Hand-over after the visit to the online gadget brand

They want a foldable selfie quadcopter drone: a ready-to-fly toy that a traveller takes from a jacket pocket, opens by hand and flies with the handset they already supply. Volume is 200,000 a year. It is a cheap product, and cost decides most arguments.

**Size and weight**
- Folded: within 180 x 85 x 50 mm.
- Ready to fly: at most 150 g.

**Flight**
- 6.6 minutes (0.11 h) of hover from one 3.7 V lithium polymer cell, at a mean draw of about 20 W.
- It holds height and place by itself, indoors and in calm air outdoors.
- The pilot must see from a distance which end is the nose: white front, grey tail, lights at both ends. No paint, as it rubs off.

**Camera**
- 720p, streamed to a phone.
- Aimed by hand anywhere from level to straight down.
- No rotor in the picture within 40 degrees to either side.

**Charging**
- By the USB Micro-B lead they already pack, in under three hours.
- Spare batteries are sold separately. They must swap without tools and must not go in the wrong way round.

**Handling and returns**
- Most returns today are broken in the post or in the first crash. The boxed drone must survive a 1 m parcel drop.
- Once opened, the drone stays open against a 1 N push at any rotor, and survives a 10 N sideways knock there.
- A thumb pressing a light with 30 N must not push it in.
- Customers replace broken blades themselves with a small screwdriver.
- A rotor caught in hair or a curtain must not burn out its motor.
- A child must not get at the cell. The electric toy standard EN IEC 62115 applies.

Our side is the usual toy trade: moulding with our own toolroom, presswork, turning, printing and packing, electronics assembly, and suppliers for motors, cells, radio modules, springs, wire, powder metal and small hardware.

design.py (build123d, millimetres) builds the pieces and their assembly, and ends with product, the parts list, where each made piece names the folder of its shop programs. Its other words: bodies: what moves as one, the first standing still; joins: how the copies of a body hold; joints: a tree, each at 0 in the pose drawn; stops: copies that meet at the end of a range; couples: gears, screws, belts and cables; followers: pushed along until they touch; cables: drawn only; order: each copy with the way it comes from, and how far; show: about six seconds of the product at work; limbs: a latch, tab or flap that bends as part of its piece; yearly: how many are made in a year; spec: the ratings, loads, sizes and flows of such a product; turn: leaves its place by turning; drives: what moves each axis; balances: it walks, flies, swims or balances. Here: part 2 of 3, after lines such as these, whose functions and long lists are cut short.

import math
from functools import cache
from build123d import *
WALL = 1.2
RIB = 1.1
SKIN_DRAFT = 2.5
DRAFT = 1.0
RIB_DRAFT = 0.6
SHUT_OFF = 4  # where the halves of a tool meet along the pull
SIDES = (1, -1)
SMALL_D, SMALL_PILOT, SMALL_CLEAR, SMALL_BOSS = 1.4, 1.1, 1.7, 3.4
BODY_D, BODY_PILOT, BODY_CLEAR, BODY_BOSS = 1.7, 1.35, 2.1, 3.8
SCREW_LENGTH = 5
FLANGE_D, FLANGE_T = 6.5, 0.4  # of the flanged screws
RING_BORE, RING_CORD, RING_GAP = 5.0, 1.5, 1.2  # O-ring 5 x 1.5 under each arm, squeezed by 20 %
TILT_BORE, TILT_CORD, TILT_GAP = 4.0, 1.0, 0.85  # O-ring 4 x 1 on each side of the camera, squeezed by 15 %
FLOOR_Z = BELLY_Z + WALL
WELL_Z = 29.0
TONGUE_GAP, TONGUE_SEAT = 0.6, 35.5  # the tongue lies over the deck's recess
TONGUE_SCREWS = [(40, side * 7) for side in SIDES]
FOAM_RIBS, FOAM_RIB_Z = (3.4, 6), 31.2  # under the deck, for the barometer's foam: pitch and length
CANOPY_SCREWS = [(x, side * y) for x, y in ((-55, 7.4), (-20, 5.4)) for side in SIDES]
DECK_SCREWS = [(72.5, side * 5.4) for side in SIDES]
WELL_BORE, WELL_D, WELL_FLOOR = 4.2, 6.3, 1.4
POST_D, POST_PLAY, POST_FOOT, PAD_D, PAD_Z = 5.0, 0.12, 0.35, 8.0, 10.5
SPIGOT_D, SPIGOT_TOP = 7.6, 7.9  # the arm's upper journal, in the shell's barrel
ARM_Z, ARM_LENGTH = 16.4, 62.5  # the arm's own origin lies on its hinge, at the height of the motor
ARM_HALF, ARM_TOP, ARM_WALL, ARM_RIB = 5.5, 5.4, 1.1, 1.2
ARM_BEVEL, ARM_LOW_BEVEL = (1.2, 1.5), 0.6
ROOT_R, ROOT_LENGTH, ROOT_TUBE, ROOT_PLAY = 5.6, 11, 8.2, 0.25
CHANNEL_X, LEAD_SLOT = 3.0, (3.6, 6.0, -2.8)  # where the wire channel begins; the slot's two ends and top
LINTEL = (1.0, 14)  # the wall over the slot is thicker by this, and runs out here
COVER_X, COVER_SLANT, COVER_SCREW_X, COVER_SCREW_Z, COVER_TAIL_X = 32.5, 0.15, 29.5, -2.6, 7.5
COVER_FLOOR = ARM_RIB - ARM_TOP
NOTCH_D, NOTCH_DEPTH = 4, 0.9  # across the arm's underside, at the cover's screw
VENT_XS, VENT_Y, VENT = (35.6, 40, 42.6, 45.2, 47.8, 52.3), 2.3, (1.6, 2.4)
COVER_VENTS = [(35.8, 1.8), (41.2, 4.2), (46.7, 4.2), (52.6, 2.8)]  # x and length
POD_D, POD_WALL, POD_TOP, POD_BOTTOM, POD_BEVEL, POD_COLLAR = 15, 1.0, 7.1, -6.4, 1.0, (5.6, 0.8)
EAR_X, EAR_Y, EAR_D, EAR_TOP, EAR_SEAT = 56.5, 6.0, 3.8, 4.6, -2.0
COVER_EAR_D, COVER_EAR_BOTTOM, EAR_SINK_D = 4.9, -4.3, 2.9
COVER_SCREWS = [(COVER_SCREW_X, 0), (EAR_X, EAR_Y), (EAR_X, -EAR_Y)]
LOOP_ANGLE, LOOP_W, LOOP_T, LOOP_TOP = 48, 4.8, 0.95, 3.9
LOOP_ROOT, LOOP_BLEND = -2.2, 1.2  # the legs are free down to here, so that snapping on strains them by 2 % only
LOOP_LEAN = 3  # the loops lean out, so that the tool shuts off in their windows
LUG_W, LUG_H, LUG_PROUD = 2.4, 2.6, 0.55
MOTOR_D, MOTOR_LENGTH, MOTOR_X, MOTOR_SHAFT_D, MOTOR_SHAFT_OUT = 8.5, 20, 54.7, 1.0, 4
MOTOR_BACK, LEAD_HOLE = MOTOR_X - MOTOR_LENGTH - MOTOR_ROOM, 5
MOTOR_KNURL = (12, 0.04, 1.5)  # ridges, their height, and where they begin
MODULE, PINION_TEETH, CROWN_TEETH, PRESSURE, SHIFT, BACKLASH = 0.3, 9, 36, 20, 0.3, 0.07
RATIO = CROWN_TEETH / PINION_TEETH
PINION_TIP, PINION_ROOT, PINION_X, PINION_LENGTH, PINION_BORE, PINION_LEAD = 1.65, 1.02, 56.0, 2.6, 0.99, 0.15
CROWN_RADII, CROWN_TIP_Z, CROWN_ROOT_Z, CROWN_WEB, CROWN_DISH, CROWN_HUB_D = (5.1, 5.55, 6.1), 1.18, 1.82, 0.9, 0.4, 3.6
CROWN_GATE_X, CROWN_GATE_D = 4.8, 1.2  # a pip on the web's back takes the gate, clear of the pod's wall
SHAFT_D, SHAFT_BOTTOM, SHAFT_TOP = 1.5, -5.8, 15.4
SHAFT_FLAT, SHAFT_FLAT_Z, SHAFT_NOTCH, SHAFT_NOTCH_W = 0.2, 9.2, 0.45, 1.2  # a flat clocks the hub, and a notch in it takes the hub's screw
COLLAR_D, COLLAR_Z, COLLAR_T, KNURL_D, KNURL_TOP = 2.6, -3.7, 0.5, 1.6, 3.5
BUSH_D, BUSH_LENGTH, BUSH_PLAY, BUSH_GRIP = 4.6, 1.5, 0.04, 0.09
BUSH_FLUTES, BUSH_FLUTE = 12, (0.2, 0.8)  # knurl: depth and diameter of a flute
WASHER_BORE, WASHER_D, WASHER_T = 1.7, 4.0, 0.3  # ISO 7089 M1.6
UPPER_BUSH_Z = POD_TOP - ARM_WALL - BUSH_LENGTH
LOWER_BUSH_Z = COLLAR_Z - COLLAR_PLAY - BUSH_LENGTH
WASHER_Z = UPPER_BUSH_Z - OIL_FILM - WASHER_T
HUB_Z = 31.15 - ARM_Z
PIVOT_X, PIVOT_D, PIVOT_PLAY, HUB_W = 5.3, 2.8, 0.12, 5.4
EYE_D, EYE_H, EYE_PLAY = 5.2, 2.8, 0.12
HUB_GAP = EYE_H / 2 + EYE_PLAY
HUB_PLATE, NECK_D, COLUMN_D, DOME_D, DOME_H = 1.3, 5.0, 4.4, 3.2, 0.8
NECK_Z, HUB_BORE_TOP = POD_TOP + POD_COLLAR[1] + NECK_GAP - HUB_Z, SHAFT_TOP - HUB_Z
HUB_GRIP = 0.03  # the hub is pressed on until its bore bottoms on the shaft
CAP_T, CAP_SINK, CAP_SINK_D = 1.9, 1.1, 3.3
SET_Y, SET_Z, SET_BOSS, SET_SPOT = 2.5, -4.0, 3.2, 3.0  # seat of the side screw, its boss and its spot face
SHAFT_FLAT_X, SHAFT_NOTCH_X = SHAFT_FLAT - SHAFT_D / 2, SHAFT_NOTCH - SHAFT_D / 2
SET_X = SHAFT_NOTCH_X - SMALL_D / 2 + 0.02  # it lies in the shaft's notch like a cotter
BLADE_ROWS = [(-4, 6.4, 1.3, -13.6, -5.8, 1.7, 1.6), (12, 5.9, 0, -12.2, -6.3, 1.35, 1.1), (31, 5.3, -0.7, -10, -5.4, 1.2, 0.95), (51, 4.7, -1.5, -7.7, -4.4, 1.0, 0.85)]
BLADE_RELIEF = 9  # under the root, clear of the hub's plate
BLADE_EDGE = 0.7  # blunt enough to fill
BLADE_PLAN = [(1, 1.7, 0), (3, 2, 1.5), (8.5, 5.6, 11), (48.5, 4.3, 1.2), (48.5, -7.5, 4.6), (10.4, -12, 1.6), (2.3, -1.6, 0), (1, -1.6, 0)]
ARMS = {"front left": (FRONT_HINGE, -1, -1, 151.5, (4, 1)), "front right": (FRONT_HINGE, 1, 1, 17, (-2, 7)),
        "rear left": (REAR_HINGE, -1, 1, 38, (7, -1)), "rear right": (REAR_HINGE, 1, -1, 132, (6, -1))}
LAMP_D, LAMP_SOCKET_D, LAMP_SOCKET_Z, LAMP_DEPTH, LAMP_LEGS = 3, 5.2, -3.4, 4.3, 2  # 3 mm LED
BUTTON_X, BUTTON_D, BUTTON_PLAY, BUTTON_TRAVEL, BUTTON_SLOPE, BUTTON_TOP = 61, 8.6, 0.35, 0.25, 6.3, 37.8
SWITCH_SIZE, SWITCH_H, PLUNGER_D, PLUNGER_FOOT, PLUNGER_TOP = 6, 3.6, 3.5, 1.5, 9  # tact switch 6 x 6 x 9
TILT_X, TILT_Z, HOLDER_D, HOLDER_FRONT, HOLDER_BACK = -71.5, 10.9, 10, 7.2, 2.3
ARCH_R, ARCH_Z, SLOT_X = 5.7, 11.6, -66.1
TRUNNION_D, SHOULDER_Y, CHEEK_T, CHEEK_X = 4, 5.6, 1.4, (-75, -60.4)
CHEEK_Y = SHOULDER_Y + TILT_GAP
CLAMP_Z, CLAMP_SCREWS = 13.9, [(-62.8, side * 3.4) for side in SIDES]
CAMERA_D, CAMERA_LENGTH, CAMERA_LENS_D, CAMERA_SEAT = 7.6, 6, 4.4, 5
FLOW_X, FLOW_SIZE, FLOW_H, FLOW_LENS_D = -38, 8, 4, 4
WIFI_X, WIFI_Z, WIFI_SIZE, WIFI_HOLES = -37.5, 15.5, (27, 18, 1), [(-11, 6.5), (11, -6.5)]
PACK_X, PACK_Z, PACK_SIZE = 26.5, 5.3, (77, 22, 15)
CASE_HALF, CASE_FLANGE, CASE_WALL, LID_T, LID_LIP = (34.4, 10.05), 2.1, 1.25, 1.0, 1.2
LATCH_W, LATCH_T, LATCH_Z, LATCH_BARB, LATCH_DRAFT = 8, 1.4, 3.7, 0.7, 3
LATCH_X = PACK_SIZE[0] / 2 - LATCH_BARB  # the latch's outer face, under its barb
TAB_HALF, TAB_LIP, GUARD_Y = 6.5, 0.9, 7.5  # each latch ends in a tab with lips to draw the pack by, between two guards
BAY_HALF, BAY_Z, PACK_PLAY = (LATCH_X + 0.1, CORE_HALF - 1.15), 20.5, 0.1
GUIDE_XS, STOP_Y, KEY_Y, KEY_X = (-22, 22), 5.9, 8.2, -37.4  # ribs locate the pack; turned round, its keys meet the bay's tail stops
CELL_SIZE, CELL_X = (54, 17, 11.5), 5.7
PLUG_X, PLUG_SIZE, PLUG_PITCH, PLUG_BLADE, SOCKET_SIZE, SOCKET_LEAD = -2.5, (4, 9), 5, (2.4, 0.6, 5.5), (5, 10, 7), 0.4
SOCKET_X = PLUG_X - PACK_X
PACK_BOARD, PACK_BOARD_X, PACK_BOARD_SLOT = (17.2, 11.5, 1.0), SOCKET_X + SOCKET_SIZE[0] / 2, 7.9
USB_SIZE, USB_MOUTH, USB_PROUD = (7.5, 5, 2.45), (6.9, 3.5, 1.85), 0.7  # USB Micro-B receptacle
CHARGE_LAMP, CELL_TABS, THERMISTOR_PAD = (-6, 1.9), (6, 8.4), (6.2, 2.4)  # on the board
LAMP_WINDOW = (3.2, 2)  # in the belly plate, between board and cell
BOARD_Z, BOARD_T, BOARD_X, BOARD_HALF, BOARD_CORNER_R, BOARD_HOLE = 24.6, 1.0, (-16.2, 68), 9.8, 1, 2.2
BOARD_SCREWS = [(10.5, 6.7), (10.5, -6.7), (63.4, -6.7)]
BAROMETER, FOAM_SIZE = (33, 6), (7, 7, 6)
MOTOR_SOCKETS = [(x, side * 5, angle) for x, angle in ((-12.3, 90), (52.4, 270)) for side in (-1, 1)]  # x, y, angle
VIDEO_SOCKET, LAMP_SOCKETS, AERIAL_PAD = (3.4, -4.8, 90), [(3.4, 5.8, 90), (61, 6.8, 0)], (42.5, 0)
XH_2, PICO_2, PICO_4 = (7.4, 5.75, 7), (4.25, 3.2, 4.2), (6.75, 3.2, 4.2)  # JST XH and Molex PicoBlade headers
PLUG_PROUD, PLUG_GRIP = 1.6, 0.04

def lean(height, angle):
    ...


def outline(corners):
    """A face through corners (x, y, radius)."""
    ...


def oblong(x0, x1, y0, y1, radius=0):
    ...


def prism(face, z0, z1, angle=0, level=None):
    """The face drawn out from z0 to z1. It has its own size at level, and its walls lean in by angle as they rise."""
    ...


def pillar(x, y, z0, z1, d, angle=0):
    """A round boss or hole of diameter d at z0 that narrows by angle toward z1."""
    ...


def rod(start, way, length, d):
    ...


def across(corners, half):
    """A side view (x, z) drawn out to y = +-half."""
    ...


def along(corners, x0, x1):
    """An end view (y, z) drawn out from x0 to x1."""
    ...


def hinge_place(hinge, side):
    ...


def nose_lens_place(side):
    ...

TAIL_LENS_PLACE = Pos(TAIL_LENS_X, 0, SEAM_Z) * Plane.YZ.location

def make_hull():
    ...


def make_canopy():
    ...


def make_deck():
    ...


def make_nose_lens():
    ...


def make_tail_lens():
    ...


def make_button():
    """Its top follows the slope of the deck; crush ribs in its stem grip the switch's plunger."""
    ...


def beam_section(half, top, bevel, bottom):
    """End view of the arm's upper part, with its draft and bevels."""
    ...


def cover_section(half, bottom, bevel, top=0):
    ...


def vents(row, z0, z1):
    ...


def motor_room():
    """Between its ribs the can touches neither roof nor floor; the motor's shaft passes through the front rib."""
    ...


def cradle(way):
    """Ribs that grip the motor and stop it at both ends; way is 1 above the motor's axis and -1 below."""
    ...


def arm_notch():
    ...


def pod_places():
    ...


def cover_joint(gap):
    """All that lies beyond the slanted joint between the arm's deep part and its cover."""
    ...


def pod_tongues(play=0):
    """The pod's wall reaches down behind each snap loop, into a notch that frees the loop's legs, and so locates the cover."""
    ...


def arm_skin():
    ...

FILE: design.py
@cache
def arm_room():
    """All that is taken out from under the arm's skin."""
    roof, inner = ARM_TOP - ARM_WALL, ARM_HALF - ARM_WALL
    with BuildPart() as room:
        add(along(beam_section(inner, roof, (0.6, 0.8), -ARM_TOP - 1), CHANNEL_X, MOTOR_X + 0.5))
        split(bisect_by=Plane((CHANNEL_X, 0, -ARM_TOP - 1), z_dir=(1, 0, -lean(1, DRAFT))))
        add(pillar(ARM_LENGTH, 0, LOOP_ROOT, POD_TOP - ARM_WALL, POD_D - 2 * POD_WALL + 0.04, RIB_DRAFT))
        add([*motor_room(), arm_notch()])
        add(cradle(1), mode=Mode.SUBTRACT)
        # the root is solid round its bore; seat of the friction ring; slot for the leads
        add(pillar(0, 0, -ARM_TOP - 1, ARM_TOP, ROOT_TUBE, -RIB_DRAFT), mode=Mode.SUBTRACT)
        add(pillar(0, 0, -ARM_TOP - 1, PAD_Z + RING_GAP - ARM_Z, PAD_D + 0.8))
        add(pillar(0, 0, PAD_Z - ARM_Z, SPIGOT_TOP + 1, POST_D + 2 * POST_PLAY, RIB_DRAFT))
        x0, x1, top = LEAD_SLOT
        slot = prism(oblong(x0, x1, -ROOT_R - 1, 0.6 - inner), -ARM_TOP - 1, top, SHUT_OFF, top)
        add(slot.fillet(0.8, slot.faces().sort_by(Axis.Z)[-1].edges().filter_by(Axis.Y)))
        thick, end = LINTEL
        add(prism(outline([(0, -inner - 0.5), (0, thick - inner), (x1 + 1, thick - inner), (end, -inner - 0.5)]), top, ARM_TOP, -RIB_DRAFT), mode=Mode.SUBTRACT)
        # bosses for the cover's screws, rib that the cover's tail rests on, seat of the upper bush
        add(pillar(COVER_SCREW_X, 0, COVER_SCREW_Z, ARM_TOP, SMALL_BOSS, -RIB_DRAFT), mode=Mode.SUBTRACT)
        add(prism(oblong(COVER_TAIL_X + 1, COVER_TAIL_X + 6, -ARM_RIB / 2, ARM_RIB / 2), COVER_FLOOR, ARM_TOP, -RIB_DRAFT), mode=Mode.SUBTRACT)
        add(pillar(ARM_LENGTH, 0, UPPER_BUSH_Z, POD_TOP, BUSH_D + 2.2), mode=Mode.SUBTRACT)
        add(bush_seat(UPPER_BUSH_Z, 1))
        add(pillar(ARM_LENGTH, 0, UPPER_BUSH_Z, POD_TOP + 2, SHAFT_D + 0.5))
        add(pillar(COVER_SCREW_X, 0, COVER_SCREW_Z, roof, SMALL_PILOT, RIB_DRAFT))
        add([pillar(EAR_X, side * EAR_Y, -1, EAR_TOP - 0.9, SMALL_PILOT) for side in SIDES])
        add(vents([(x, VENT[0]) for x in VENT_XS], roof - 1, ARM_TOP + 1))
    return room.part


def bush_seat(mouth, way):
    """A press seat with a lead-in at its mouth."""
    d = BUSH_D - BUSH_GRIP
    return [pillar(ARM_LENGTH, 0, mouth - way * 0.1, mouth + way * BUSH_LENGTH, d), pillar(ARM_LENGTH, 0, mouth - way * 0.1, mouth + way * 0.4, d + 0.58, 30.5)]


@cache
def make_arm_ccw():
    """Front right and rear left: it opens anticlockwise, and carries a rotor of that sense."""
    with BuildPart() as arm:
        add(arm_skin())
        add(arm_room(), mode=Mode.SUBTRACT)
    return arm.part


@cache
def make_arm_cw():
    with BuildPart() as arm:
        add(make_arm_ccw())
        mirror(about=Plane.XZ, mode=Mode.REPLACE)
    return arm.part


def loop_window():
    return prism(oblong(POD_D / 2 - 1, POD_D / 2 + 2, -LUG_W / 2 - 0.1, LUG_W / 2 + 0.1), LOOP_ROOT - LOOP_BLEND - 1, LUG_H + 0.05, SKIN_DRAFT, LUG_H)


def loops():
    """Loops of the cover that snap over the pod's lugs."""
    root, foot, lead_in = POD_D / 2 + 0.02, LOOP_ROOT - LOOP_BLEND, 0.6
    inner = POD_D / 2 - 0.03 + lean(LOOP_TOP - lead_in - LOOP_ROOT, LOOP_LEAN)
    outer = inner + LOOP_T
    with BuildPart() as loop:
        with BuildSketch(Plane.XZ):
            Polygon((root - 0.6, foot), (root - 0.2, foot), (root + LOOP_T + 0.05, LOOP_ROOT - 0.3), (outer, 0), (outer - 0.04, LOOP_TOP), (inner + 0.38, LOOP_TOP), (inner, LOOP_TOP - lead_in),
                    (root, LOOP_ROOT), (root - 0.6, LOOP_ROOT), align=None)
        revolve(axis=Axis.Z, revolution_arc=60)
        width = oblong(0, POD_D, -LOOP_W / 2, LOOP_W / 2)
        add((prism(width, foot, 0) + prism(width, 0, LOOP_TOP + 1, RIB_DRAFT)).rotate(Axis.Z, 30), mode=Mode.INTERSECT)
        add(loop_window().rotate(Axis.Z, 30), mode=Mode.SUBTRACT)
    return [loop.part.rotate(Axis.Z, -30).moved(place) for place in pod_places()]


@cache
def cover_skin():
    with BuildPart() as skin:
        add(along(cover_section(ARM_HALF, -ARM_TOP, ARM_LOW_BEVEL), COVER_X - 2, EAR_X + 1))
        add(cover_joint(0.1), mode=Mode.INTERSECT)
        add(pillar(ARM_LENGTH, 0, 0, POD_BOTTOM, POD_D, DRAFT))
        fillet(skin.faces().sort_by(Axis.Z)[0].edges(), 0.5)
        add([pillar(EAR_X, side * EAR_Y, 0, COVER_EAR_BOTTOM, COVER_EAR_D, RIB_DRAFT) for side in SIDES])
        # tail that closes the arm's wire channel, with a sunk boss for its screw
        half = ARM_HALF - ARM_WALL - 0.05
        add(prism(oblong(COVER_TAIL_X, COVER_X + 0.5, -half, half), -ARM_TOP, COVER_FLOOR))
        add(pillar(COVER_SCREW_X, 0, COVER_FLOOR, COVER_SCREW_Z, SMALL_BOSS + 2))
        add(prism(oblong(COVER_SCREW_X - NOTCH_D / 2, COVER_SCREW_X + NOTCH_D / 2, -half, half), COVER_FLOOR, COVER_FLOOR + NOTCH_DEPTH))
    return skin.part


@cache
def cover_room():
    floor, inner = COVER_FLOOR, ARM_HALF - ARM_WALL
    with BuildPart() as room:
        add(along(cover_section(inner, floor, 0.3, 1), MOTOR_BACK - 0.5, MOTOR_X + 0.5))
        add(pillar(ARM_LENGTH, 0, 1, POD_BOTTOM + ARM_RIB, POD_D - 2 * POD_WALL + 0.04, DRAFT))
        add([*motor_room(), *pod_tongues(), rod((COVER_X - 1, 0, 0), (1, 0, 0), 3, LEAD_HOLE)])
        add(cradle(-1), mode=Mode.SUBTRACT)
        add(pillar(ARM_LENGTH, 0, POD_BOTTOM, LOWER_BUSH_Z + BUSH_LENGTH, BUSH_D + 2.2), mode=Mode.SUBTRACT)
        add(bush_seat(LOWER_BUSH_Z + BUSH_LENGTH, -1))
        add(pillar(ARM_LENGTH, 0, POD_BOTTOM - 1, LOWER_BUSH_Z + 0.5, SHAFT_D + 0.5))
        add(vents(COVER_VENTS, -ARM_TOP - 1, floor + 0.5))
    return room.part


def cover_sinks():
    """Room for the heads of the cover's screws."""
    return [arm_notch(), pillar(COVER_SCREW_X, 0, -ARM_TOP - 1, COVER_SCREW_Z - ARM_WALL, SMALL_BOSS - 0.2),
            *(pillar(EAR_X, side * EAR_Y, EAR_SEAT, POD_BOTTOM - 1, EAR_SINK_D, -DRAFT) for side in SIDES)]


@cache
def make_arm_cover():
    with BuildPart() as cover:
        add(cover_skin())
        add(cover_room(), mode=Mode.SUBTRACT)
        add(cover_sinks(), mode=Mode.SUBTRACT)
        add(loops())
        add([pillar(x, y, -ARM_TOP, 1, SMALL_CLEAR) for x, y in COVER_SCREWS], mode=Mode.SUBTRACT)
    return cover.part


# ---------------------------------------------------------------- drive

def involute(angle):
    return math.tan(angle) - angle


def pinion_tooth(radius):
    """Half the angle of a pinion's tooth at this radius, and the pressure angle there."""
    pitch_r, pressure = MODULE * PINION_TEETH / 2, math.radians(PRESSURE)
    thickness = MODULE * (math.pi / 2 + 2 * SHIFT * math.tan(pressure)) - BACKLASH
    angle = math.acos(min(pitch_r * math.cos(pressure) / radius, 1))
    return thickness / (2 * pitch_r) + involute(pressure) - involute(angle), angle


@cache
def make_pinion():
    base_r = MODULE * PINION_TEETH / 2 * math.cos(math.radians(PRESSURE))
    radii = (base_r, (2 * base_r + PINION_TIP) / 3, PINION_TIP)

    def point(radius, tooth, side):
        angle = 2 * math.pi * tooth / PINION_TEETH + side * pinion_tooth(radius)[0]
        return radius * math.cos(angle), radius * math.sin(angle)

    with BuildPart() as pinion:
        with BuildSketch():
            with BuildLine():
                for k in range(PINION_TEETH):
                    for side in SIDES:
                        ThreePointArc(*[point(r, k, side) for r in radii])
                    Line(point(PINION_TIP, k, -1), point(PINION_TIP, k, 1))
                    Polyline(point(base_r, k, 1), point(PINION_ROOT, k, 1), point(PINION_ROOT, k + 1, -1), point(base_r, k + 1, -1))
            make_face()
            Circle(PINION_BORE / 2, mode=Mode.SUBTRACT)
        extrude(amount=PINION_LENGTH)
        chamfer(pinion.edges().filter_by(GeomType.CIRCLE).filter_by(lambda e: e.is_closed), PINION_LEAD)
    return pinion.part


@cache
def make_crown_gear():
    """A face gear: at each radius its tooth is that of the rack which runs with the pinion there."""
    with BuildPart() as tooth:
        for radius in CROWN_RADII:
            depth = radius / RATIO
            half_angle, pressure = pinion_tooth(depth)
            half = math.pi * radius / CROWN_TEETH - depth * half_angle - BACKLASH
            flank = [(half + (z - depth) * math.tan(pressure), z) for z in (CROWN_TIP_Z, CROWN_ROOT_Z)]
            with BuildSketch(Plane.YZ.offset(radius)):
                Polygon(*flank, *[(-y, z) for y, z in reversed(flank)], align=None)
        loft(ruled=True)
    with BuildPart() as gear:
        with BuildSketch(Plane.XZ):
            bore, hub, rim, ring = (KNURL_D - 0.08) / 2, CROWN_HUB_D / 2, CROWN_RADII[-1] + 0.05, CROWN_RADII[0] - 0.1
            seat, dish = COLLAR_Z + COLLAR_T, CROWN_ROOT_Z + CROWN_DISH
            web = dish + CROWN_WEB
            Polygon((bore + 0.2, seat), (hub - lean(dish - seat, DRAFT), seat), (hub, dish), (ring - CROWN_DISH, dish), (ring, CROWN_ROOT_Z), (rim, CROWN_ROOT_Z),
                    (rim, web), (hub, web), (hub, WASHER_Z), (bore, WASHER_Z), (bore, seat + 0.3), align=None)
        revolve(axis=Axis.Z)
        with PolarLocations(0, CROWN_TEETH, 180 / CROWN_TEETH):
            add(tooth.part)
        add(pillar(CROWN_GATE_X, 0, web, WASHER_Z, CROWN_GATE_D, DRAFT))
    return gear.part


@cache
def make_rotor_shaft():
    with BuildPart() as shaft:
        with BuildSketch(Plane.XZ):
            r, collar = SHAFT_D / 2, COLLAR_D / 2
            Polygon((0, SHAFT_BOTTOM), (r - 0.2, SHAFT_BOTTOM), (r, SHAFT_BOTTOM + 0.3), (r, COLLAR_Z), (collar, COLLAR_Z), (collar, COLLAR_Z + COLLAR_T),
                    (KNURL_D / 2, COLLAR_Z + COLLAR_T), (KNURL_D / 2, KNURL_TOP), (r, KNURL_TOP), (r, SHAFT_TOP - 0.3), (r - 0.2, SHAFT_TOP), (0, SHAFT_TOP), align=None)
        revolve(axis=Axis.Z)
        with Locations((SHAFT_FLAT_X, 0, SHAFT_FLAT_Z)):
            Box(1, COLLAR_D, SHAFT_TOP, align=(Align.MAX, Align.CENTER, Align.MIN), mode=Mode.SUBTRACT)
        with Locations((SHAFT_NOTCH_X, 0, HUB_Z + SET_Z)):
            Box(1, COLLAR_D, SHAFT_NOTCH_W, align=(Align.MAX, Align.CENTER, Align.CENTER), mode=Mode.SUBTRACT)
    return shaft.part


def bush_outline():
    """Fluted, so that the plastic of its seat flows between the lands."""
    depth, d = BUSH_FLUTE
    with BuildSketch() as section:
        Circle(BUSH_D / 2)
        with PolarLocations((BUSH_D + d) / 2 - depth, BUSH_FLUTES):
            Circle(d / 2, mode=Mode.SUBTRACT)
    return section.face()


@cache
def make_bush():
    with BuildPart() as bush:
        with BuildSketch():
            add(bush_outline())
            Circle((SHAFT_D + BUSH_PLAY) / 2, mode=Mode.SUBTRACT)
        extrude(amount=BUSH_LENGTH)
    return bush.part


# ---------------------------------------------------------------- rotor

def hub_screw_room():
    """The spot face for the side screw's head, and its pilot hole through the neck."""
    return Solid.make_cone(SET_SPOT / 2, SET_SPOT / 2 + lean(20, SHUT_OFF), 20, Plane((SET_X, -SET_Y, SET_Z), z_dir=(0, -1, 0))) + rod((SET_X, -SET_Y, SET_Z), (0, 1, 0), SCREW_LENGTH, SMALL_PILOT)


def hub_bore():
    """Round at its mouth, and flatted like the shaft further in."""
    start = SHAFT_FLAT_Z + 0.2 - HUB_Z
    with BuildPart() as bore:
        add([pillar(0, 0, NECK_Z, HUB_BORE_TOP, SHAFT_D - HUB_GRIP), pillar(0, 0, NECK_Z, NECK_Z + 0.4, SHAFT_D + 0.4, 30)])
        add(across([(SHAFT_FLAT_X - 0.3, start), (SHAFT_FLAT_X, start + 0.3), (SHAFT_FLAT_X, HUB_BORE_TOP), (SHAFT_FLAT_X - 0.3, HUB_BORE_TOP)], SHAFT_D), mode=Mode.SUBTRACT)
    return bore.part


@cache
def make_hub():
    plate = -HUB_GAP - HUB_PLATE
    with BuildPart() as hub:
        with BuildSketch(Plane.XY.offset(plate)):
            SlotCenterToCenter(2 * PIVOT_X, HUB_W)
        extrude(amount=HUB_PLATE)
        add(pillar(0, 0, plate, NECK_Z, NECK_D, DRAFT))
        add(pillar(0, 0, -HUB_GAP, HUB_GAP, COLUMN_D))
        add([pillar(side * PIVOT_X, 0, -HUB_GAP, HUB_GAP, PIVOT_D) for side in SIDES])
        with BuildSketch(Plane.XZ):
            with BuildLine():
                top = HUB_GAP + CAP_T
                Polyline((0, top + DOME_H), (0, HUB_GAP), (DOME_D / 2, HUB_GAP), (DOME_D / 2, top))
                TangentArc((0, top + DOME_H), (DOME_D / 2, top), tangent=(1, 0))
            make_face()
        revolve(axis=Axis.Z)
        # boss for the screw that keys the hub to the shaft
        with BuildSketch(Plane.XZ.offset(SET_Y)):
            with Locations((SET_X, SET_Z)):
                Circle(SET_BOSS / 2)
                Rectangle(SET_BOSS, plate - SET_Z, align=(Align.CENTER, Align.MIN))
        extrude(amount=-SCREW_LENGTH)
        add(hub_screw_room(), mode=Mode.SUBTRACT)
        add(hub_bore(), mode=Mode.SUBTRACT)
        add([pillar(side * PIVOT_X, 0, plate, HUB_GAP, SMALL_PILOT) for side in SIDES], mode=Mode.SUBTRACT)
    return hub.part


@cache
def make_hub_cap():
    with BuildPart() as cap:
        with BuildSketch():
            SlotCenterToCenter(2 * PIVOT_X, HUB_W)
        extrude(amount=CAP_T)
        fillet(cap.faces().sort_by(Axis.Z)[-1].edges(), 0.3)
        with Locations(Plane.XY.offset(CAP_T)):
            Hole((DOME_D + 0.2) / 2)
            with GridLocations(2 * PIVOT_X, 0, 2, 1):
                CounterBoreHole(SMALL_CLEAR / 2, CAP_SINK_D / 2, CAP_SINK)
    return cap.part


def blade_line(row, u, lift=0):
    """A point of the blade's section: u runs from 0 at the trailing edge to 1 at the leading edge; lift is 1 on top, -1 below and 0 on the camber line."""
    x, lead_y, lead_z, trail_y, trail_z, camber, thickness = row
    swell = 27 / 4 * u * u * (1 - u)
    return trail_y + (lead_y - trail_y) * u, trail_z + (lead_z - trail_z) * u + 4 * camber * u * (1 - u) + lift * (BLADE_EDGE + (thickness - BLADE_EDGE) * swell) / 2


@cache
def make_blade_ccw():
    steps = [k / 5 for k in range(6)]
    with BuildPart() as blade:
        for row in BLADE_ROWS:
            with BuildSketch(Plane.YZ.offset(row[0])):
                with BuildLine():
                    for lift in SIDES:
                        Spline(*[blade_line(row, u, lift) for u in steps])
                    for u in (0, 1):
                        Line(blade_line(row, u, 1), blade_line(row, u, -1))
                make_face()
        loft()
        add(prism(outline(BLADE_PLAN), -10, 5), mode=Mode.INTERSECT)
        add(pillar(0, 0, -EYE_H / 2, -EYE_H, BLADE_RELIEF), mode=Mode.SUBTRACT)
        Cylinder(EYE_D / 2, EYE_H)
        Cylinder(PIVOT_D / 2 + PIVOT_PLAY, 2 * EYE_H, mode=Mode.SUBTRACT)
    return blade.part


@cache
def make_blade_cw():
    with BuildPart() as blade:
        add(make_blade_ccw())
        mirror(about=Plane.XZ, mode=Mode.REPLACE)
    return blade.part


# ---------------------------------------------------------------- camera mount

@cache
def make_camera_holder():
    """It looks along +z; the trunnions lie along y."""
    with BuildPart() as holder:
        with BuildSketch(Plane.XZ):
            r, seat = HOLDER_D / 2, CAMERA_SEAT
            front = r - lean(HOLDER_FRONT, DRAFT)
            Polygon((r, 0), (front, HOLDER_FRONT - 0.4), (front - 0.4, HOLDER_FRONT), (front - 1.1, HOLDER_FRONT), (CAMERA_LENS_D / 2 + 0.2, seat + 1), (CAMERA_LENS_D / 2 + 0.2, seat),
                    (CAMERA_D / 2 + 0.03, seat), (CAMERA_D / 2 + 0.16, -HOLDER_BACK), (r - lean(HOLDER_BACK, DRAFT), -HOLDER_BACK), align=None)
        revolve(axis=Axis.Z)
        for side in SIDES:
            add(rod((0, side * (CAMERA_D / 2 + 0.3), 0), (0, side, 0), CHEEK_Y + CHEEK_T - CAMERA_D / 2 - 0.3, TRUNNION_D))
            add(rod((0, side * (CAMERA_D / 2 + 0.5), 0), (0, side, 0), SHOULDER_Y - CAMERA_D / 2 - 0.5, TILT_BORE + 1.6))
        # heels that rest on the hull's floor when the camera is level
        add([prism(oblong(FLOOR_Z - TILT_Z, FLOOR_Z - TILT_Z + 1.2, side * 3.95, side * 4.95), TILT_X - SLOT_X - 0.9, 0, -RIB_DRAFT, TILT_X - SLOT_X) for side in SIDES])
    return holder.part


def clamp_skin():
    half = CHEEK_Y + CHEEK_T
    return prism(oblong(CHEEK_X[0] - TILT_X, CHEEK_X[1] - TILT_X, -half, half), 0, CLAMP_Z + WALL - TILT_Z, SKIN_DRAFT)


@cache
def make_camera_clamp():
    """A bridge with two cheeks that close the saddles; its origin is on the tilt axis."""
    (x0, x1), top = (x - TILT_X for x in CHEEK_X), CLAMP_Z + WALL - TILT_Z
    with BuildPart() as clamp:
        add(clamp_skin())
        bridge = SLOT_X + 1.2 - TILT_X
        channel = prism(oblong(x0 - 1, x1 + 1, -CHEEK_Y, CHEEK_Y), -1, top + 1, RIB_DRAFT, 0)
        add(channel - prism(oblong(bridge, x1 + 2, -10, 10), top - WALL, top + 2), mode=Mode.SUBTRACT)
        add(rod((0, -10, 0), (0, 1, 0), 20, TRUNNION_D + 0.2), mode=Mode.SUBTRACT)
        add([pillar(x - TILT_X, y, 0, top, BODY_CLEAR) for x, y in CLAMP_SCREWS], mode=Mode.SUBTRACT)
    return clamp.part


# ---------------------------------------------------------------- battery pack and flight board

def latch_gap():
    """Side view of the gap between the end of the case and its latch."""
    root, top = CASE_HALF[0] + 0.1, PACK_SIZE[2] - LID_T - LATCH_T
    slant, leg = lean(top, RIB_DRAFT), LATCH_X - LATCH_T
    return [(root, 0), (leg, 0), (leg - slant, top), (root + slant, top)]


def latch_strip():
    """The width of the latches, which narrows toward their roots."""
    return prism(oblong(-60, 60, -LATCH_W / 2, LATCH_W / 2), CASE_FLANGE, PACK_SIZE[2], LATCH_DRAFT) + prism(oblong(-60, 60, -LATCH_W / 2, LATCH_W / 2), 0, CASE_FLANGE)


def tab_lips():
    """The lips on the tabs, to each side of the barbs."""
    lip = [(LATCH_X - 0.5, 0), (LATCH_X + LATCH_BARB - 0.3, 0), (LATCH_X + LATCH_BARB, 0.3), (LATCH_X + LATCH_BARB, TAB_LIP), (LATCH_X - 0.5, TAB_LIP)]
    return [across([(way * u, z) for u, z in lip], (TAB_HALF - LATCH_W / 2) / 2).moved(Pos(0, side * (TAB_HALF + LATCH_W / 2) / 2)) for way in SIDES for side in SIDES]


@cache
def make_battery_case():
    (x, y), (length, width, height) = CASE_HALF, PACK_SIZE
    top, gap = height - LID_T, latch_gap()
    with BuildPart() as case:
        # belly plate, whose corners guard the tabs; body, with the keys on its front end
        add(prism(oblong(-length / 2, length / 2, -width / 2, width / 2, 1.5), 0, CASE_FLANGE, -SKIN_DRAFT, CASE_FLANGE))
        add([prism(oblong(way * gap[0][0], way * length, -GUARD_Y, GUARD_Y), 0, CASE_FLANGE) for way in SIDES], mode=Mode.SUBTRACT)
        add(prism(oblong(-x, x, -y, y, 1.5), CASE_FLANGE, top, RIB_DRAFT))
        add([prism(oblong(KEY_X, 0.6 - x, side * KEY_Y - RIB / 2, side * KEY_Y + RIB / 2), CASE_FLANGE, top, RIB_DRAFT, CASE_FLANGE + 4) for side in SIDES])
        # a latch hangs from each end; its barb hooks over a sill in the hull, and finger and thumb pinch the tabs to free the pack
        latch = [(x - 0.8, 0), gap[0], gap[3], gap[2], gap[1], (LATCH_X - 0.05, 0), (LATCH_X, LATCH_Z), (LATCH_X + LATCH_BARB, LATCH_Z), (LATCH_X + LATCH_BARB, LATCH_Z + 0.4),
                 (LATCH_X, LATCH_Z + 2.4), (LATCH_X - 0.12, top - 0.5), (LATCH_X - 0.6, top), (x - 0.8, top)]
        add([across([(way * u, z) for u, z in latch], LATCH_W) & latch_strip() for way in SIDES])
        add([across([(way * u, z) for u, z in latch], TAB_HALF) & prism(oblong(way * (x + 1), way * length, -y, y), 0, CASE_FLANGE) for way in SIDES])
        add(tab_lips())
        add(prism(oblong(CASE_WALL - x, x - CASE_WALL, CASE_WALL - y, y - CASE_WALL, 0.5), WALL, top + 1, -RIB_DRAFT), mode=Mode.SUBTRACT)
        # ribs that hold the board's edges; openings for the inlet and the charge lamp
        for u in (PACK_BOARD_X - 0.05 - RIB, PACK_BOARD_X + PACK_BOARD[2] + 0.05):
            add([prism(oblong(u, u + RIB, side * PACK_BOARD_SLOT, side * (y - 0.6)), WALL - 0.2, top - LID_LIP - 0.3, RIB_DRAFT, WALL) for side in SIDES])
        add(prism(oblong(PACK_BOARD_X - USB_SIZE[2] - 0.3, PACK_BOARD_X + 0.2, -USB_SIZE[0] / 2 - 0.3, USB_SIZE[0] / 2 + 0.3, 0.5), 0, WALL), mode=Mode.SUBTRACT)
        with BuildSketch(Plane.XY.shift_origin((PACK_BOARD_X + PACK_BOARD[2] + 0.6 + LAMP_WINDOW[0] / 2, CHARGE_LAMP[0], 0))):
            SlotOverall(*LAMP_WINDOW)
        extrude(amount=WALL, mode=Mode.SUBTRACT)
    return case.part


@cache
def make_battery_lid():
    rise = lean(PACK_SIZE[2] - LID_T - CASE_FLANGE, RIB_DRAFT)
    x, y = (h - rise for h in CASE_HALF)
    inner_x, inner_y = (h - CASE_WALL + rise - 0.05 for h in CASE_HALF)
    nest_x, nest_y = (s / 2 + 0.05 for s in SOCKET_SIZE[:2])
    with BuildPart() as lid:
        add(prism(oblong(-x, x, -y, y, 1.4), 0, LID_T))
        chamfer(lid.faces().sort_by(Axis.Z)[-1].edges(), 0.4)
        # the lip keeps the board down, and a nest locates the socket
        add(prism(oblong(-inner_x, inner_x, -inner_y, inner_y, 0.8), -LID_LIP, 0))
        add(prism(oblong(RIB - inner_x, inner_x - RIB, RIB - inner_y, inner_y - RIB), -2, 0), mode=Mode.SUBTRACT)
        add(prism(oblong(RIB / 2 - inner_x, SOCKET_X + nest_x + RIB, -nest_y - RIB, nest_y + RIB), -LID_LIP, 0))
        nest = oblong(SOCKET_X - nest_x, SOCKET_X + nest_x, -nest_y, nest_y)
        add([prism(nest, -LID_LIP, 0), prism(nest, -LID_LIP, 0.6 - LID_LIP, 30, 0.5 - LID_LIP)], mode=Mode.SUBTRACT)
        with Locations(*[(SOCKET_X, side * PLUG_PITCH / 2) for side in SIDES]):
            Box(PLUG_BLADE[0] + 1, PLUG_BLADE[1] + 1.4, 4 * LID_T, mode=Mode.SUBTRACT)
    return lid.part


@cache
def make_pack_board():
    width, height, thickness = PACK_BOARD
    with BuildPart() as board:
        with BuildSketch():
            Rectangle(width, height, align=(Align.CENTER, Align.MIN))
        extrude(amount=thickness)
    return board.part


@cache
def make_flight_board():
    with BuildPart() as board:
        with BuildSketch():
            add(oblong(*BOARD_X, -BOARD_HALF, BOARD_HALF, BOARD_CORNER_R))
            with Locations(*BOARD_SCREWS):
                Circle(BOARD_HOLE / 2, mode=Mode.SUBTRACT)
        extrude(amount=BOARD_T)
    return board.part


@cache
def make_barometer_foam():
    with BuildPart() as foam:
        with BuildSketch():
            RectangleRounded(*FOAM_SIZE[:2], 0.5)
        extrude(amount=FOAM_SIZE[2])
    return foam.part


# ---------------------------------------------------------------- bought parts

def tapping_screw(d, length, flange=0):
    """Pan head with a cross recess."""
    r, head_r, head_h = d / 2, round(1.9 * d, 1) / 2, 0.83 * d
    rim = [(FLANGE_D / 2, 0), (FLANGE_D / 2, flange), (head_r, flange)] if flange else [(head_r, 0)]
    with BuildPart() as screw:
        with BuildSketch(Plane.XZ):
            Polygon((0, -length), (0.1 * d, -length), (r, 0.8 * d - length), (r, 0), *rim, (head_r, 0.58 * head_h), (0.7 * head_r, head_h), (0, head_h), align=None)
        revolve(axis=Axis.Z)
        with BuildSketch(Plane.XY.offset(head_h)):
            Rectangle(1.1 * d, 0.25 * d)
            Rectangle(0.25 * d, 1.1 * d)
        extrude(amount=-0.6 * head_h, mode=Mode.SUBTRACT)
    return screw.part


def make_small_screw():
    return tapping_screw(SMALL_D, SCREW_LENGTH)


def make_body_screw():
    return tapping_screw(BODY_D, SCREW_LENGTH)


def make_hinge_screw():
    return tapping_screw(BODY_D, SCREW_LENGTH, FLANGE_T)


def o_ring(bore, cord):
    with BuildPart() as ring:
        Torus((bore + cord) / 2, cord / 2)
    return ring.part


def make_friction_ring():
    return o_ring(RING_BORE, RING_CORD)


def make_camera_ring():
    return o_ring(TILT_BORE, TILT_CORD)


def make_thrust_washer():
    with BuildPart() as washer:
        with BuildSketch():
            Circle(WASHER_D / 2)
            Circle(WASHER_BORE / 2, mode=Mode.SUBTRACT)
        extrude(amount=WASHER_T)
    return washer.part


def make_motor_can():
    """Can, end cap and the fixed magnet; the shaft leaves along +z."""
    r, bore = MOTOR_D / 2, MOTOR_SHAFT_D / 2 + 0.02
    with BuildPart() as can:
        with BuildSketch(Plane.XZ):
            Polygon((bore, 0), (r - 0.3, 0), (r, -0.3), (r, -MOTOR_LENGTH), (0, -MOTOR_LENGTH), (0, 1.5 - MOTOR_LENGTH), (r - 0.35, 1.5 - MOTOR_LENGTH), (r - 0.35, -1),
                    (r - 1.05, -1), (r - 1.05, 4.5 - MOTOR_LENGTH), (bore, 4.5 - MOTOR_LENGTH), align=None)
        revolve(axis=Axis.Z)
    return can.part


def make_motor_rotor():
    """Shaft with its knurled end, commutator disc and cup winding."""
    r, shaft = MOTOR_D / 2, MOTOR_SHAFT_D / 2
    with BuildPart() as rotor:
        with BuildSketch(Plane.XZ):
            Polygon((0, MOTOR_SHAFT_OUT), (shaft, MOTOR_SHAFT_OUT), (shaft, 4.4 - MOTOR_LENGTH), (r - 0.95, 4.4 - MOTOR_LENGTH), (r - 0.95, -1.5), (r - 0.45, -1.5),
                    (r - 0.45, 3.4 - MOTOR_LENGTH), (1, 3.4 - MOTOR_LENGTH), (1, 1.6 - MOTOR_LENGTH), (0, 1.6 - MOTOR_LENGTH), align=None)
        revolve(axis=Axis.Z)
        ridges, height, start = MOTOR_KNURL
        with BuildSketch(Plane.XY.offset(start)):
            with PolarLocations(shaft - height, ridges):
                Circle(2 * height)
        extrude(amount=MOTOR_SHAFT_OUT - 0.3 - start)
    return rotor.part

def make_lamp():
    with BuildPart() as lamp:
        with BuildSketch(Plane.XZ):
            with BuildLine():
                r = LAMP_D / 2
                Polyline((0, 5.2), (0, 0), (r + 0.4, 0), (r + 0.4, 1), (r, 1), (r, 5.2 - r))
                TangentArc((r, 5.2 - r), (0, 5.2), tangent=(0, 1))
            make_face()
        revolve(axis=Axis.Z)
        with GridLocations(2.5, 0, 2, 1):
            Box(0.5, 0.5, LAMP_LEGS, align=(Align.CENTER, Align.CENTER, Align.MAX))
    return lamp.part


def make_camera():
    with BuildPart() as camera:
        add([pillar(0, 0, 0, -CAMERA_LENGTH, CAMERA_D), pillar(0, 0, 0, 1.1, CAMERA_LENS_D)])
        add(pillar(0, 0, 1.1, 0.7, CAMERA_LENS_D - 1.4, 55), mode=Mode.SUBTRACT)
    return camera.part


def make_flow_camera():
    with BuildPart() as camera:
        Box(FLOW_SIZE, FLOW_SIZE, FLOW_H, align=(Align.CENTER, Align.CENTER, Align.MIN))
        add(pillar(0, 0, 0, -1, FLOW_LENS_D))
    return camera.part


def make_wifi_module():
    with BuildPart() as module:
        with BuildSketch():
            RectangleRounded(*WIFI_SIZE[:2], 1)
            with Locations(*WIFI_HOLES):
                Circle(BODY_CLEAR / 2, mode=Mode.SUBTRACT)
        extrude(amount=WIFI_SIZE[2])
        # video chip, radio chip, memory, and the sockets of two ribbons and the harness
        for x, y, length, width, height in ((-2, 0, 9, 9, 1), (6, 5, 5, 5, 0.9), (-3, -6.7, 5, 4, 1.6), (-11.5, 0, 3, 8, 1.5), (-2, 7.1, 8, 3, 1.5), (11, 0.5, 3, 6, 3)):
            with Locations((x, y, WIFI_SIZE[2] + height / 2)):
                Box(length, width, height)
    return module.part


def make_switch_case():
    with BuildPart() as case:
        Box(SWITCH_SIZE, SWITCH_SIZE, SWITCH_H, align=(Align.CENTER, Align.CENTER, Align.MIN))
        add(pillar(0, 0, PLUNGER_FOOT - BUTTON_TRAVEL, SWITCH_H, PLUNGER_D + 0.1), mode=Mode.SUBTRACT)
    return case.part


def make_switch_plunger():
    with BuildPart() as plunger:
        add(pillar(0, 0, PLUNGER_FOOT, PLUNGER_TOP, PLUNGER_D))
    return plunger.part


def make_battery_plug():
    """It hangs under the flight board, blades down."""
    height = BOARD_Z - BAY_Z
    with BuildPart() as plug:
        Box(*PLUG_SIZE, height, align=(Align.CENTER, Align.CENTER, Align.MAX))
        with Locations(*[(0, side * PLUG_PITCH / 2, -height) for side in SIDES]):
            Box(*PLUG_BLADE, align=(Align.CENTER, Align.CENTER, Align.MAX))
        chamfer(plug.edges().group_by(Axis.Z)[0], 0.2)
    return plug.part


def make_battery_socket():
    with BuildPart() as socket:
        Box(*SOCKET_SIZE, align=(Align.CENTER, Align.CENTER, Align.MAX))
        with GridLocations(0, PLUG_PITCH, 1, 2):
            Box(PLUG_BLADE[0] + 0.6, PLUG_BLADE[1], PLUG_BLADE[2], align=(Align.CENTER, Align.CENTER, Align.MAX), mode=Mode.SUBTRACT)
        chamfer([edge for mouth in socket.faces().sort_by(Axis.Z)[-1].inner_wires() for edge in mouth.edges()], SOCKET_LEAD)
    return socket.part


def make_charge_socket():
    """It lies under its board, and opens toward -y."""
    with BuildPart() as socket:
        Box(*USB_SIZE, align=(Align.CENTER, Align.MIN, Align.MAX))
        chamfer(socket.faces().sort_by(Axis.Z)[0].edges().filter_by(Axis.Y), 0.8)
        with Locations((0, 0, -USB_SIZE[2] / 2)):
            mouth = Box(*USB_MOUTH, align=(Align.CENTER, Align.MIN, Align.CENTER), mode=Mode.PRIVATE)
        add(mouth.chamfer(0.7, None, mouth.faces().sort_by(Axis.Z)[0].edges().filter_by(Axis.Y)), mode=Mode.SUBTRACT)
        with Locations((0, 0.8, -0.9)):
            Box(5, USB_MOUTH[1], 0.6, align=(Align.CENTER, Align.MIN, Align.CENTER))
    return socket.part


def header(size):
    """An upright socket, keyed by the slot in its wall."""
    length, width, height = size
    with BuildPart() as socket:
        Box(*size, align=(Align.CENTER, Align.CENTER, Align.MIN))
        with Locations((0, 0, 1.2)):
            Box(length - 1, width - 1, height, align=(Align.CENTER, Align.CENTER, Align.MIN), mode=Mode.SUBTRACT)
            Box(1, width, height, align=(Align.CENTER, Align.MIN, Align.MIN), mode=Mode.SUBTRACT)
    return socket.part


def lead_plug(size):
    length, width, height = size
    with BuildPart() as plug:
        with Locations((0, 0, 1.2)):
            Box(length - 1 + PLUG_GRIP, width - 1, height - 1.2, align=(Align.CENTER, Align.CENTER, Align.MIN))
            Box(0.9, width / 2, height - 1.2, align=(Align.CENTER, Align.MIN, Align.MIN))
        with Locations((0, 0, height)):
            Box(length - 0.2, width - 0.4, PLUG_PROUD, align=(Align.CENTER, Align.CENTER, Align.MIN))
    return plug.part


def make_motor_socket():
    return header(XH_2)


def make_motor_plug():
    return lead_plug(XH_2)


def make_lamp_socket():
    return header(PICO_2)


def make_lamp_plug():
    return lead_plug(PICO_2)


def make_video_socket():
    return header(PICO_4)


def make_video_plug():
    return lead_plug(PICO_4)


def make_cell():
    with BuildPart() as cell:
        Box(*CELL_SIZE, align=(Align.CENTER, Align.CENTER, Align.MIN))
        fillet(cell.edges().filter_by(Axis.X), 1.5)
    return cell.part


# ---------------------------------------------------------------- places

STANCE, BODY = Rot(0, 0, -90), Location()
UPSIDE_DOWN = Rot(180, 0, 0)
ALONG_ARM = Plane((0, 0, 0), x_dir=(0, 0, 1), z_dir=(1, 0, 0)).location
BOARD_TOP = BOARD_Z + BOARD_T
ARM_PLACES = [hinge_place(hinge, side) for hinge, side, *_ in ARMS.values()]
POD_PLACES = [place * Pos(ARM_LENGTH, 0, 0) for place in ARM_PLACES]
MOTOR_PLACES = [place * Pos(MOTOR_X, 0, 0) * ALONG_ARM for place in ARM_PLACES]
SHAFT_PLACES = [Location(pod.position, (0, 0, arm[3])) for pod, arm in zip(POD_PLACES, ARMS.values())]
HUB_PLACES = [place * Pos(0, 0, HUB_Z) for place in SHAFT_PLACES]
PIVOT_PLACES = [[hub * Rot(0, 0, 180 * k) * Pos(PIVOT_X, 0, 0) * Rot(0, 0, lag) for k, lag in enumerate(arm[4])] for hub, arm in zip(HUB_PLACES, ARMS.values())]
LENS_PLACES = [*(nose_lens_place(side) for side in SIDES), TAIL_LENS_PLACE]
LAMP_PLACES = [place * Pos(0, 0, LAMP_SOCKET_Z - 1) * Rot(0, 0, 90) for place in LENS_PLACES]
CAMERA_PLACE = Plane((TILT_X, 0, TILT_Z), x_dir=(0, 0, 1), z_dir=(-1, 0, 0)).location
PACK_TOP = PACK_Z + PACK_SIZE[2] - LID_T
PACK_BOARD_PLACE = Plane((PACK_X + PACK_BOARD_X, 0, PACK_Z + WALL), x_dir=(0, 1, 0), z_dir=(1, 0, 0)).location


def on_board(x, y, angle):
    return Location((x, y, BOARD_TOP), (0, 0, angle))


def of_sense(places, sense):
    return [place for place, arm in zip(places, ARMS.values()) if arm[2] == sense]


def blade_places(sense):
    return [place for pair in of_sense(PIVOT_PLACES, sense) for place in pair]


if __name__ == "__main__":
    cover, bush, ring, washer, lamp = make_arm_cover(), make_bush(), make_friction_ring(), make_thrust_washer(), make_lamp()
    small_screw, body_screw, hinge_screw = make_small_screw(), make_body_screw(), make_hinge_screw()
    assembly = Compound(children=[
        BODY * make_hull(),  # Hull-1
        BODY * make_canopy(),  # Canopy-1
        BODY * make_deck(),  # Deck-1
        Pos(BUTTON_X, 0, BUTTON_TOP) * make_button(),  # Power button-1
        *[place * make_nose_lens() for place in LENS_PLACES[:2]],  # Nose lens
        TAIL_LENS_PLACE * make_tail_lens(),  # Tail lens-1
        *[place * lamp for place in LAMP_PLACES],  # Lamp
        *[place * make_arm_cw() for place in of_sense(ARM_PLACES, -1)],  # Arm CW
        *[place * make_arm_ccw() for place in of_sense(ARM_PLACES, 1)],  # Arm CCW
        *[place * cover for place in ARM_PLACES],  # Arm cover
        *[Pos(x, y, PAD_Z + RING_GAP / 2) * ring for x, y, _ in (place.position for place in ARM_PLACES)],  # Friction ring
        *[place * Pos(0, 0, SPIGOT_TOP) * hinge_screw for place in ARM_PLACES],  # Hinge screw
        *[place * make_motor_can() for place in of_sense(MOTOR_PLACES, -1)],  # Motor can CW
        *[place * make_motor_rotor() for place in of_sense(MOTOR_PLACES, -1)],  # Motor rotor CW
        *[place * make_motor_can() for place in of_sense(MOTOR_PLACES, 1)],  # Motor can CCW
        *[place * make_motor_rotor() for place in of_sense(MOTOR_PLACES, 1)],  # Motor rotor CCW
        *[place * Pos(PINION_X, 0, 0) * ALONG_ARM * make_pinion() for place in ARM_PLACES],  # Pinion
        *[place * make_crown_gear() for place in POD_PLACES],  # Crown gear
        *[place * make_rotor_shaft() for place in SHAFT_PLACES],  # Rotor shaft
        *[place * Pos(0, 0, z) * bush for z in (UPPER_BUSH_Z, LOWER_BUSH_Z) for place in POD_PLACES],  # Bush
        *[place * Pos(0, 0, WASHER_Z) * washer for place in POD_PLACES],  # Thrust washer
        *[place * make_hub() for place in HUB_PLACES],  # Hub
        *[place * Pos(0, 0, HUB_GAP) * make_hub_cap() for place in HUB_PLACES],  # Hub cap
        *[place * make_blade_cw() for place in blade_places(-1)],  # Blade CW
        *[place * make_blade_ccw() for place in blade_places(1)],  # Blade CCW
        *[place * Pos(side * PIVOT_X, 0, HUB_GAP + CAP_T - CAP_SINK) * small_screw for place in HUB_PLACES for side in SIDES],  # Small screw
        *[place * Pos(x, y, EAR_SEAT if y else COVER_SCREW_Z - ARM_WALL) * UPSIDE_DOWN * small_screw for place in ARM_PLACES for x, y in COVER_SCREWS],  # Small screw
        *[place * Pos(SET_X, -SET_Y, SET_Z) * Rot(90, 0, 0) * small_screw for place in HUB_PLACES],  # Small screw
        CAMERA_PLACE * make_camera_holder(),  # Camera holder-1
        CAMERA_PLACE * Pos(0, 0, CAMERA_SEAT) * make_camera(),  # Camera-1
        *[Pos(TILT_X, side * (SHOULDER_Y + TILT_GAP / 2), TILT_Z) * Rot(90, 0, 0) * make_camera_ring() for side in SIDES],  # Camera ring
        Pos(TILT_X, 0, TILT_Z) * make_camera_clamp(),  # Camera clamp-1
        Pos(FLOW_X, 0, FLOOR_Z) * make_flow_camera(),  # Flow camera-1
        Pos(WIFI_X, 0, WIFI_Z) * make_wifi_module(),  # Wi-Fi module-1
        Pos(0, 0, BOARD_Z) * make_flight_board(),  # Flight board-1
        Pos(*BAROMETER, FOAM_RIB_Z) * UPSIDE_DOWN * make_barometer_foam(),  # Barometer foam-1
        Pos(BUTTON_X, 0, BOARD_TOP) * make_switch_case(),  # Power switch-1
        Pos(BUTTON_X, 0, BOARD_TOP) * make_switch_plunger(),  # Switch plunger-1
        Pos(PLUG_X, 0, BOARD_Z) * make_battery_plug(),  # Battery plug-1
        *[on_board(*socket) * make_motor_socket() for socket in MOTOR_SOCKETS],  # Motor socket
        *[on_board(*socket) * make_motor_plug() for socket in MOTOR_SOCKETS],  # Motor plug
        *[on_board(*socket) * make_lamp_socket() for socket in LAMP_SOCKETS],  # Lamp socket
        *[on_board(*socket) * make_lamp_plug() for socket in LAMP_SOCKETS],  # Lamp plug
        on_board(*VIDEO_SOCKET) * make_video_socket(),  # Video socket-1
        on_board(*VIDEO_SOCKET) * make_video_plug(),  # Video plug-1
        Pos(PACK_X, 0, PACK_Z) * make_battery_case(),  # Battery case-1
        Pos(PACK_X, 0, PACK_TOP) * make_battery_lid(),  # Battery lid-1
        Pos(PACK_X + CELL_X, 0, PACK_Z + WALL) * make_cell(),  # Battery cell-1
        Pos(PLUG_X, 0, PACK_TOP) * make_battery_socket(),  # Battery socket-1
        PACK_BOARD_PLACE * make_pack_board(),  # Pack board-1
        PACK_BOARD_PLACE * Pos(0, -USB_PROUD) * make_charge_socket(),  # Charge socket-1
        *[Pos(x, y, CLAMP_Z + WALL) * body_screw for x, y in CLAMP_SCREWS],  # Body screw
        *[Pos(WIFI_X + x, y, WIFI_Z + WIFI_SIZE[2]) * body_screw for x, y in WIFI_HOLES],  # Body screw
        *[Pos(x, y, BOARD_TOP) * body_screw for x, y in BOARD_SCREWS],  # Body screw
        *[Pos(x, y, TONGUE_SEAT - WALL) * UPSIDE_DOWN * body_screw for x, y in TONGUE_SCREWS],  # Body screw
        *[Pos(x, y, WELL_Z - WELL_FLOOR) * UPSIDE_DOWN * body_screw for x, y in CANOPY_SCREWS + DECK_SCREWS],  # Body screw
    ]).locate(STANCE)


# ---------------------------------------------------------------- how it moves and goes together

UP, DOWN, RIGHT, LEFT, AFT = [0, 0, 1], [0, 0, -1], [1, 0, 0], [-1, 0, 0], [0, -1, 0]
BLACK, GREY = "#1b1c20 plastic", "#666b78 plastic"
# Through 4 : 1 the motor (0.35 ohm, 0.64 mN m/A) gives 4.5 mN m at 2.15 A, and 6 mN m at 2.8 A, to which the controller limits it.
# At 120 g the blades hover at 6,100 rpm, 3.7 mN m and 1.8 A. With the drop in cell, leads and MOSFETs, full throttle lifts 133 g 1.31 times at 3.7 V and 1.22 times at 3.5 V.
ROTOR_RATED, ROTOR_PEAK, ROTOR_SPEED = 0.0045, 0.006, 57000
# Two motors of each hand, as seen from the shaft's end; each turns its rotor the same way, as seen from above. Their leads are plus and minus.
HANDS = {-1: ("CW", "clockwise", ("red", "blue")), 1: ("CCW", "anticlockwise", ("white", "black"))}
MOTORS = {hand: f"coreless brushed DC motor 8520 {hand}, {turning}, {plus} and {minus} leads, 8.5 x 20 mm, knurled shaft, 3.7 V 2.8 A, 55000 rpm" for hand, turning, (plus, minus) in HANDS.values()}
SWITCH = "tact switch 6 x 6 x 9, 12 V 50 mA"
CONNECTOR = "2-pole blade battery connector, 5 mm pitch, 15 A"


def at(place, x=0, y=0, z=0):
    return list((STANCE * place * Pos(x, y, z)).position)


def way(place, x, y, z):
    return list(Vector(at(place, x, y, z)) - Vector(at(place)))


def copies(name, first, last):
    return [f"{name}-{k}" for k in range(first, last + 1)]


def put(names, source=UP, travel=30):
    return {"put": [names] if isinstance(names, str) else names, "from": source, "travel": travel}


def made(material, finish, name):
    return {"folder": name.lower().replace(" ", "_"), "material": material, "finish": finish}


def fixed(points):
    return [("frame", at(BODY, *point)) for point in points]


def plug_top(socket, size, along_it):
    return "frame", at(on_board(*socket), along_it, 0, size[2] + PLUG_PROUD)


def lead(colour, points, last_way=None, d=0.8):
    """A cable through points (body, place), each passed toward the next."""
    spots = [Vector(point) for _, point in points]
    ways = [list((spots[min(k + 1, len(spots) - 1)] - spots[max(k - 1, 0)]).normalized()) for k in range(len(spots))]
    return {"d": d, "finish": f"{colour} plastic", "through": [[*point, heading] for point, heading in zip(points, [*ways[:-1], last_way or ways[-1]])]}


bodies, joins, joints, stops, limbs, followers, couples, drives, arm_steps, rotor_steps = {"frame": []}, [], [], [], [], [], [], [], [], []
stowed, folded, flying = {}, {}, {}
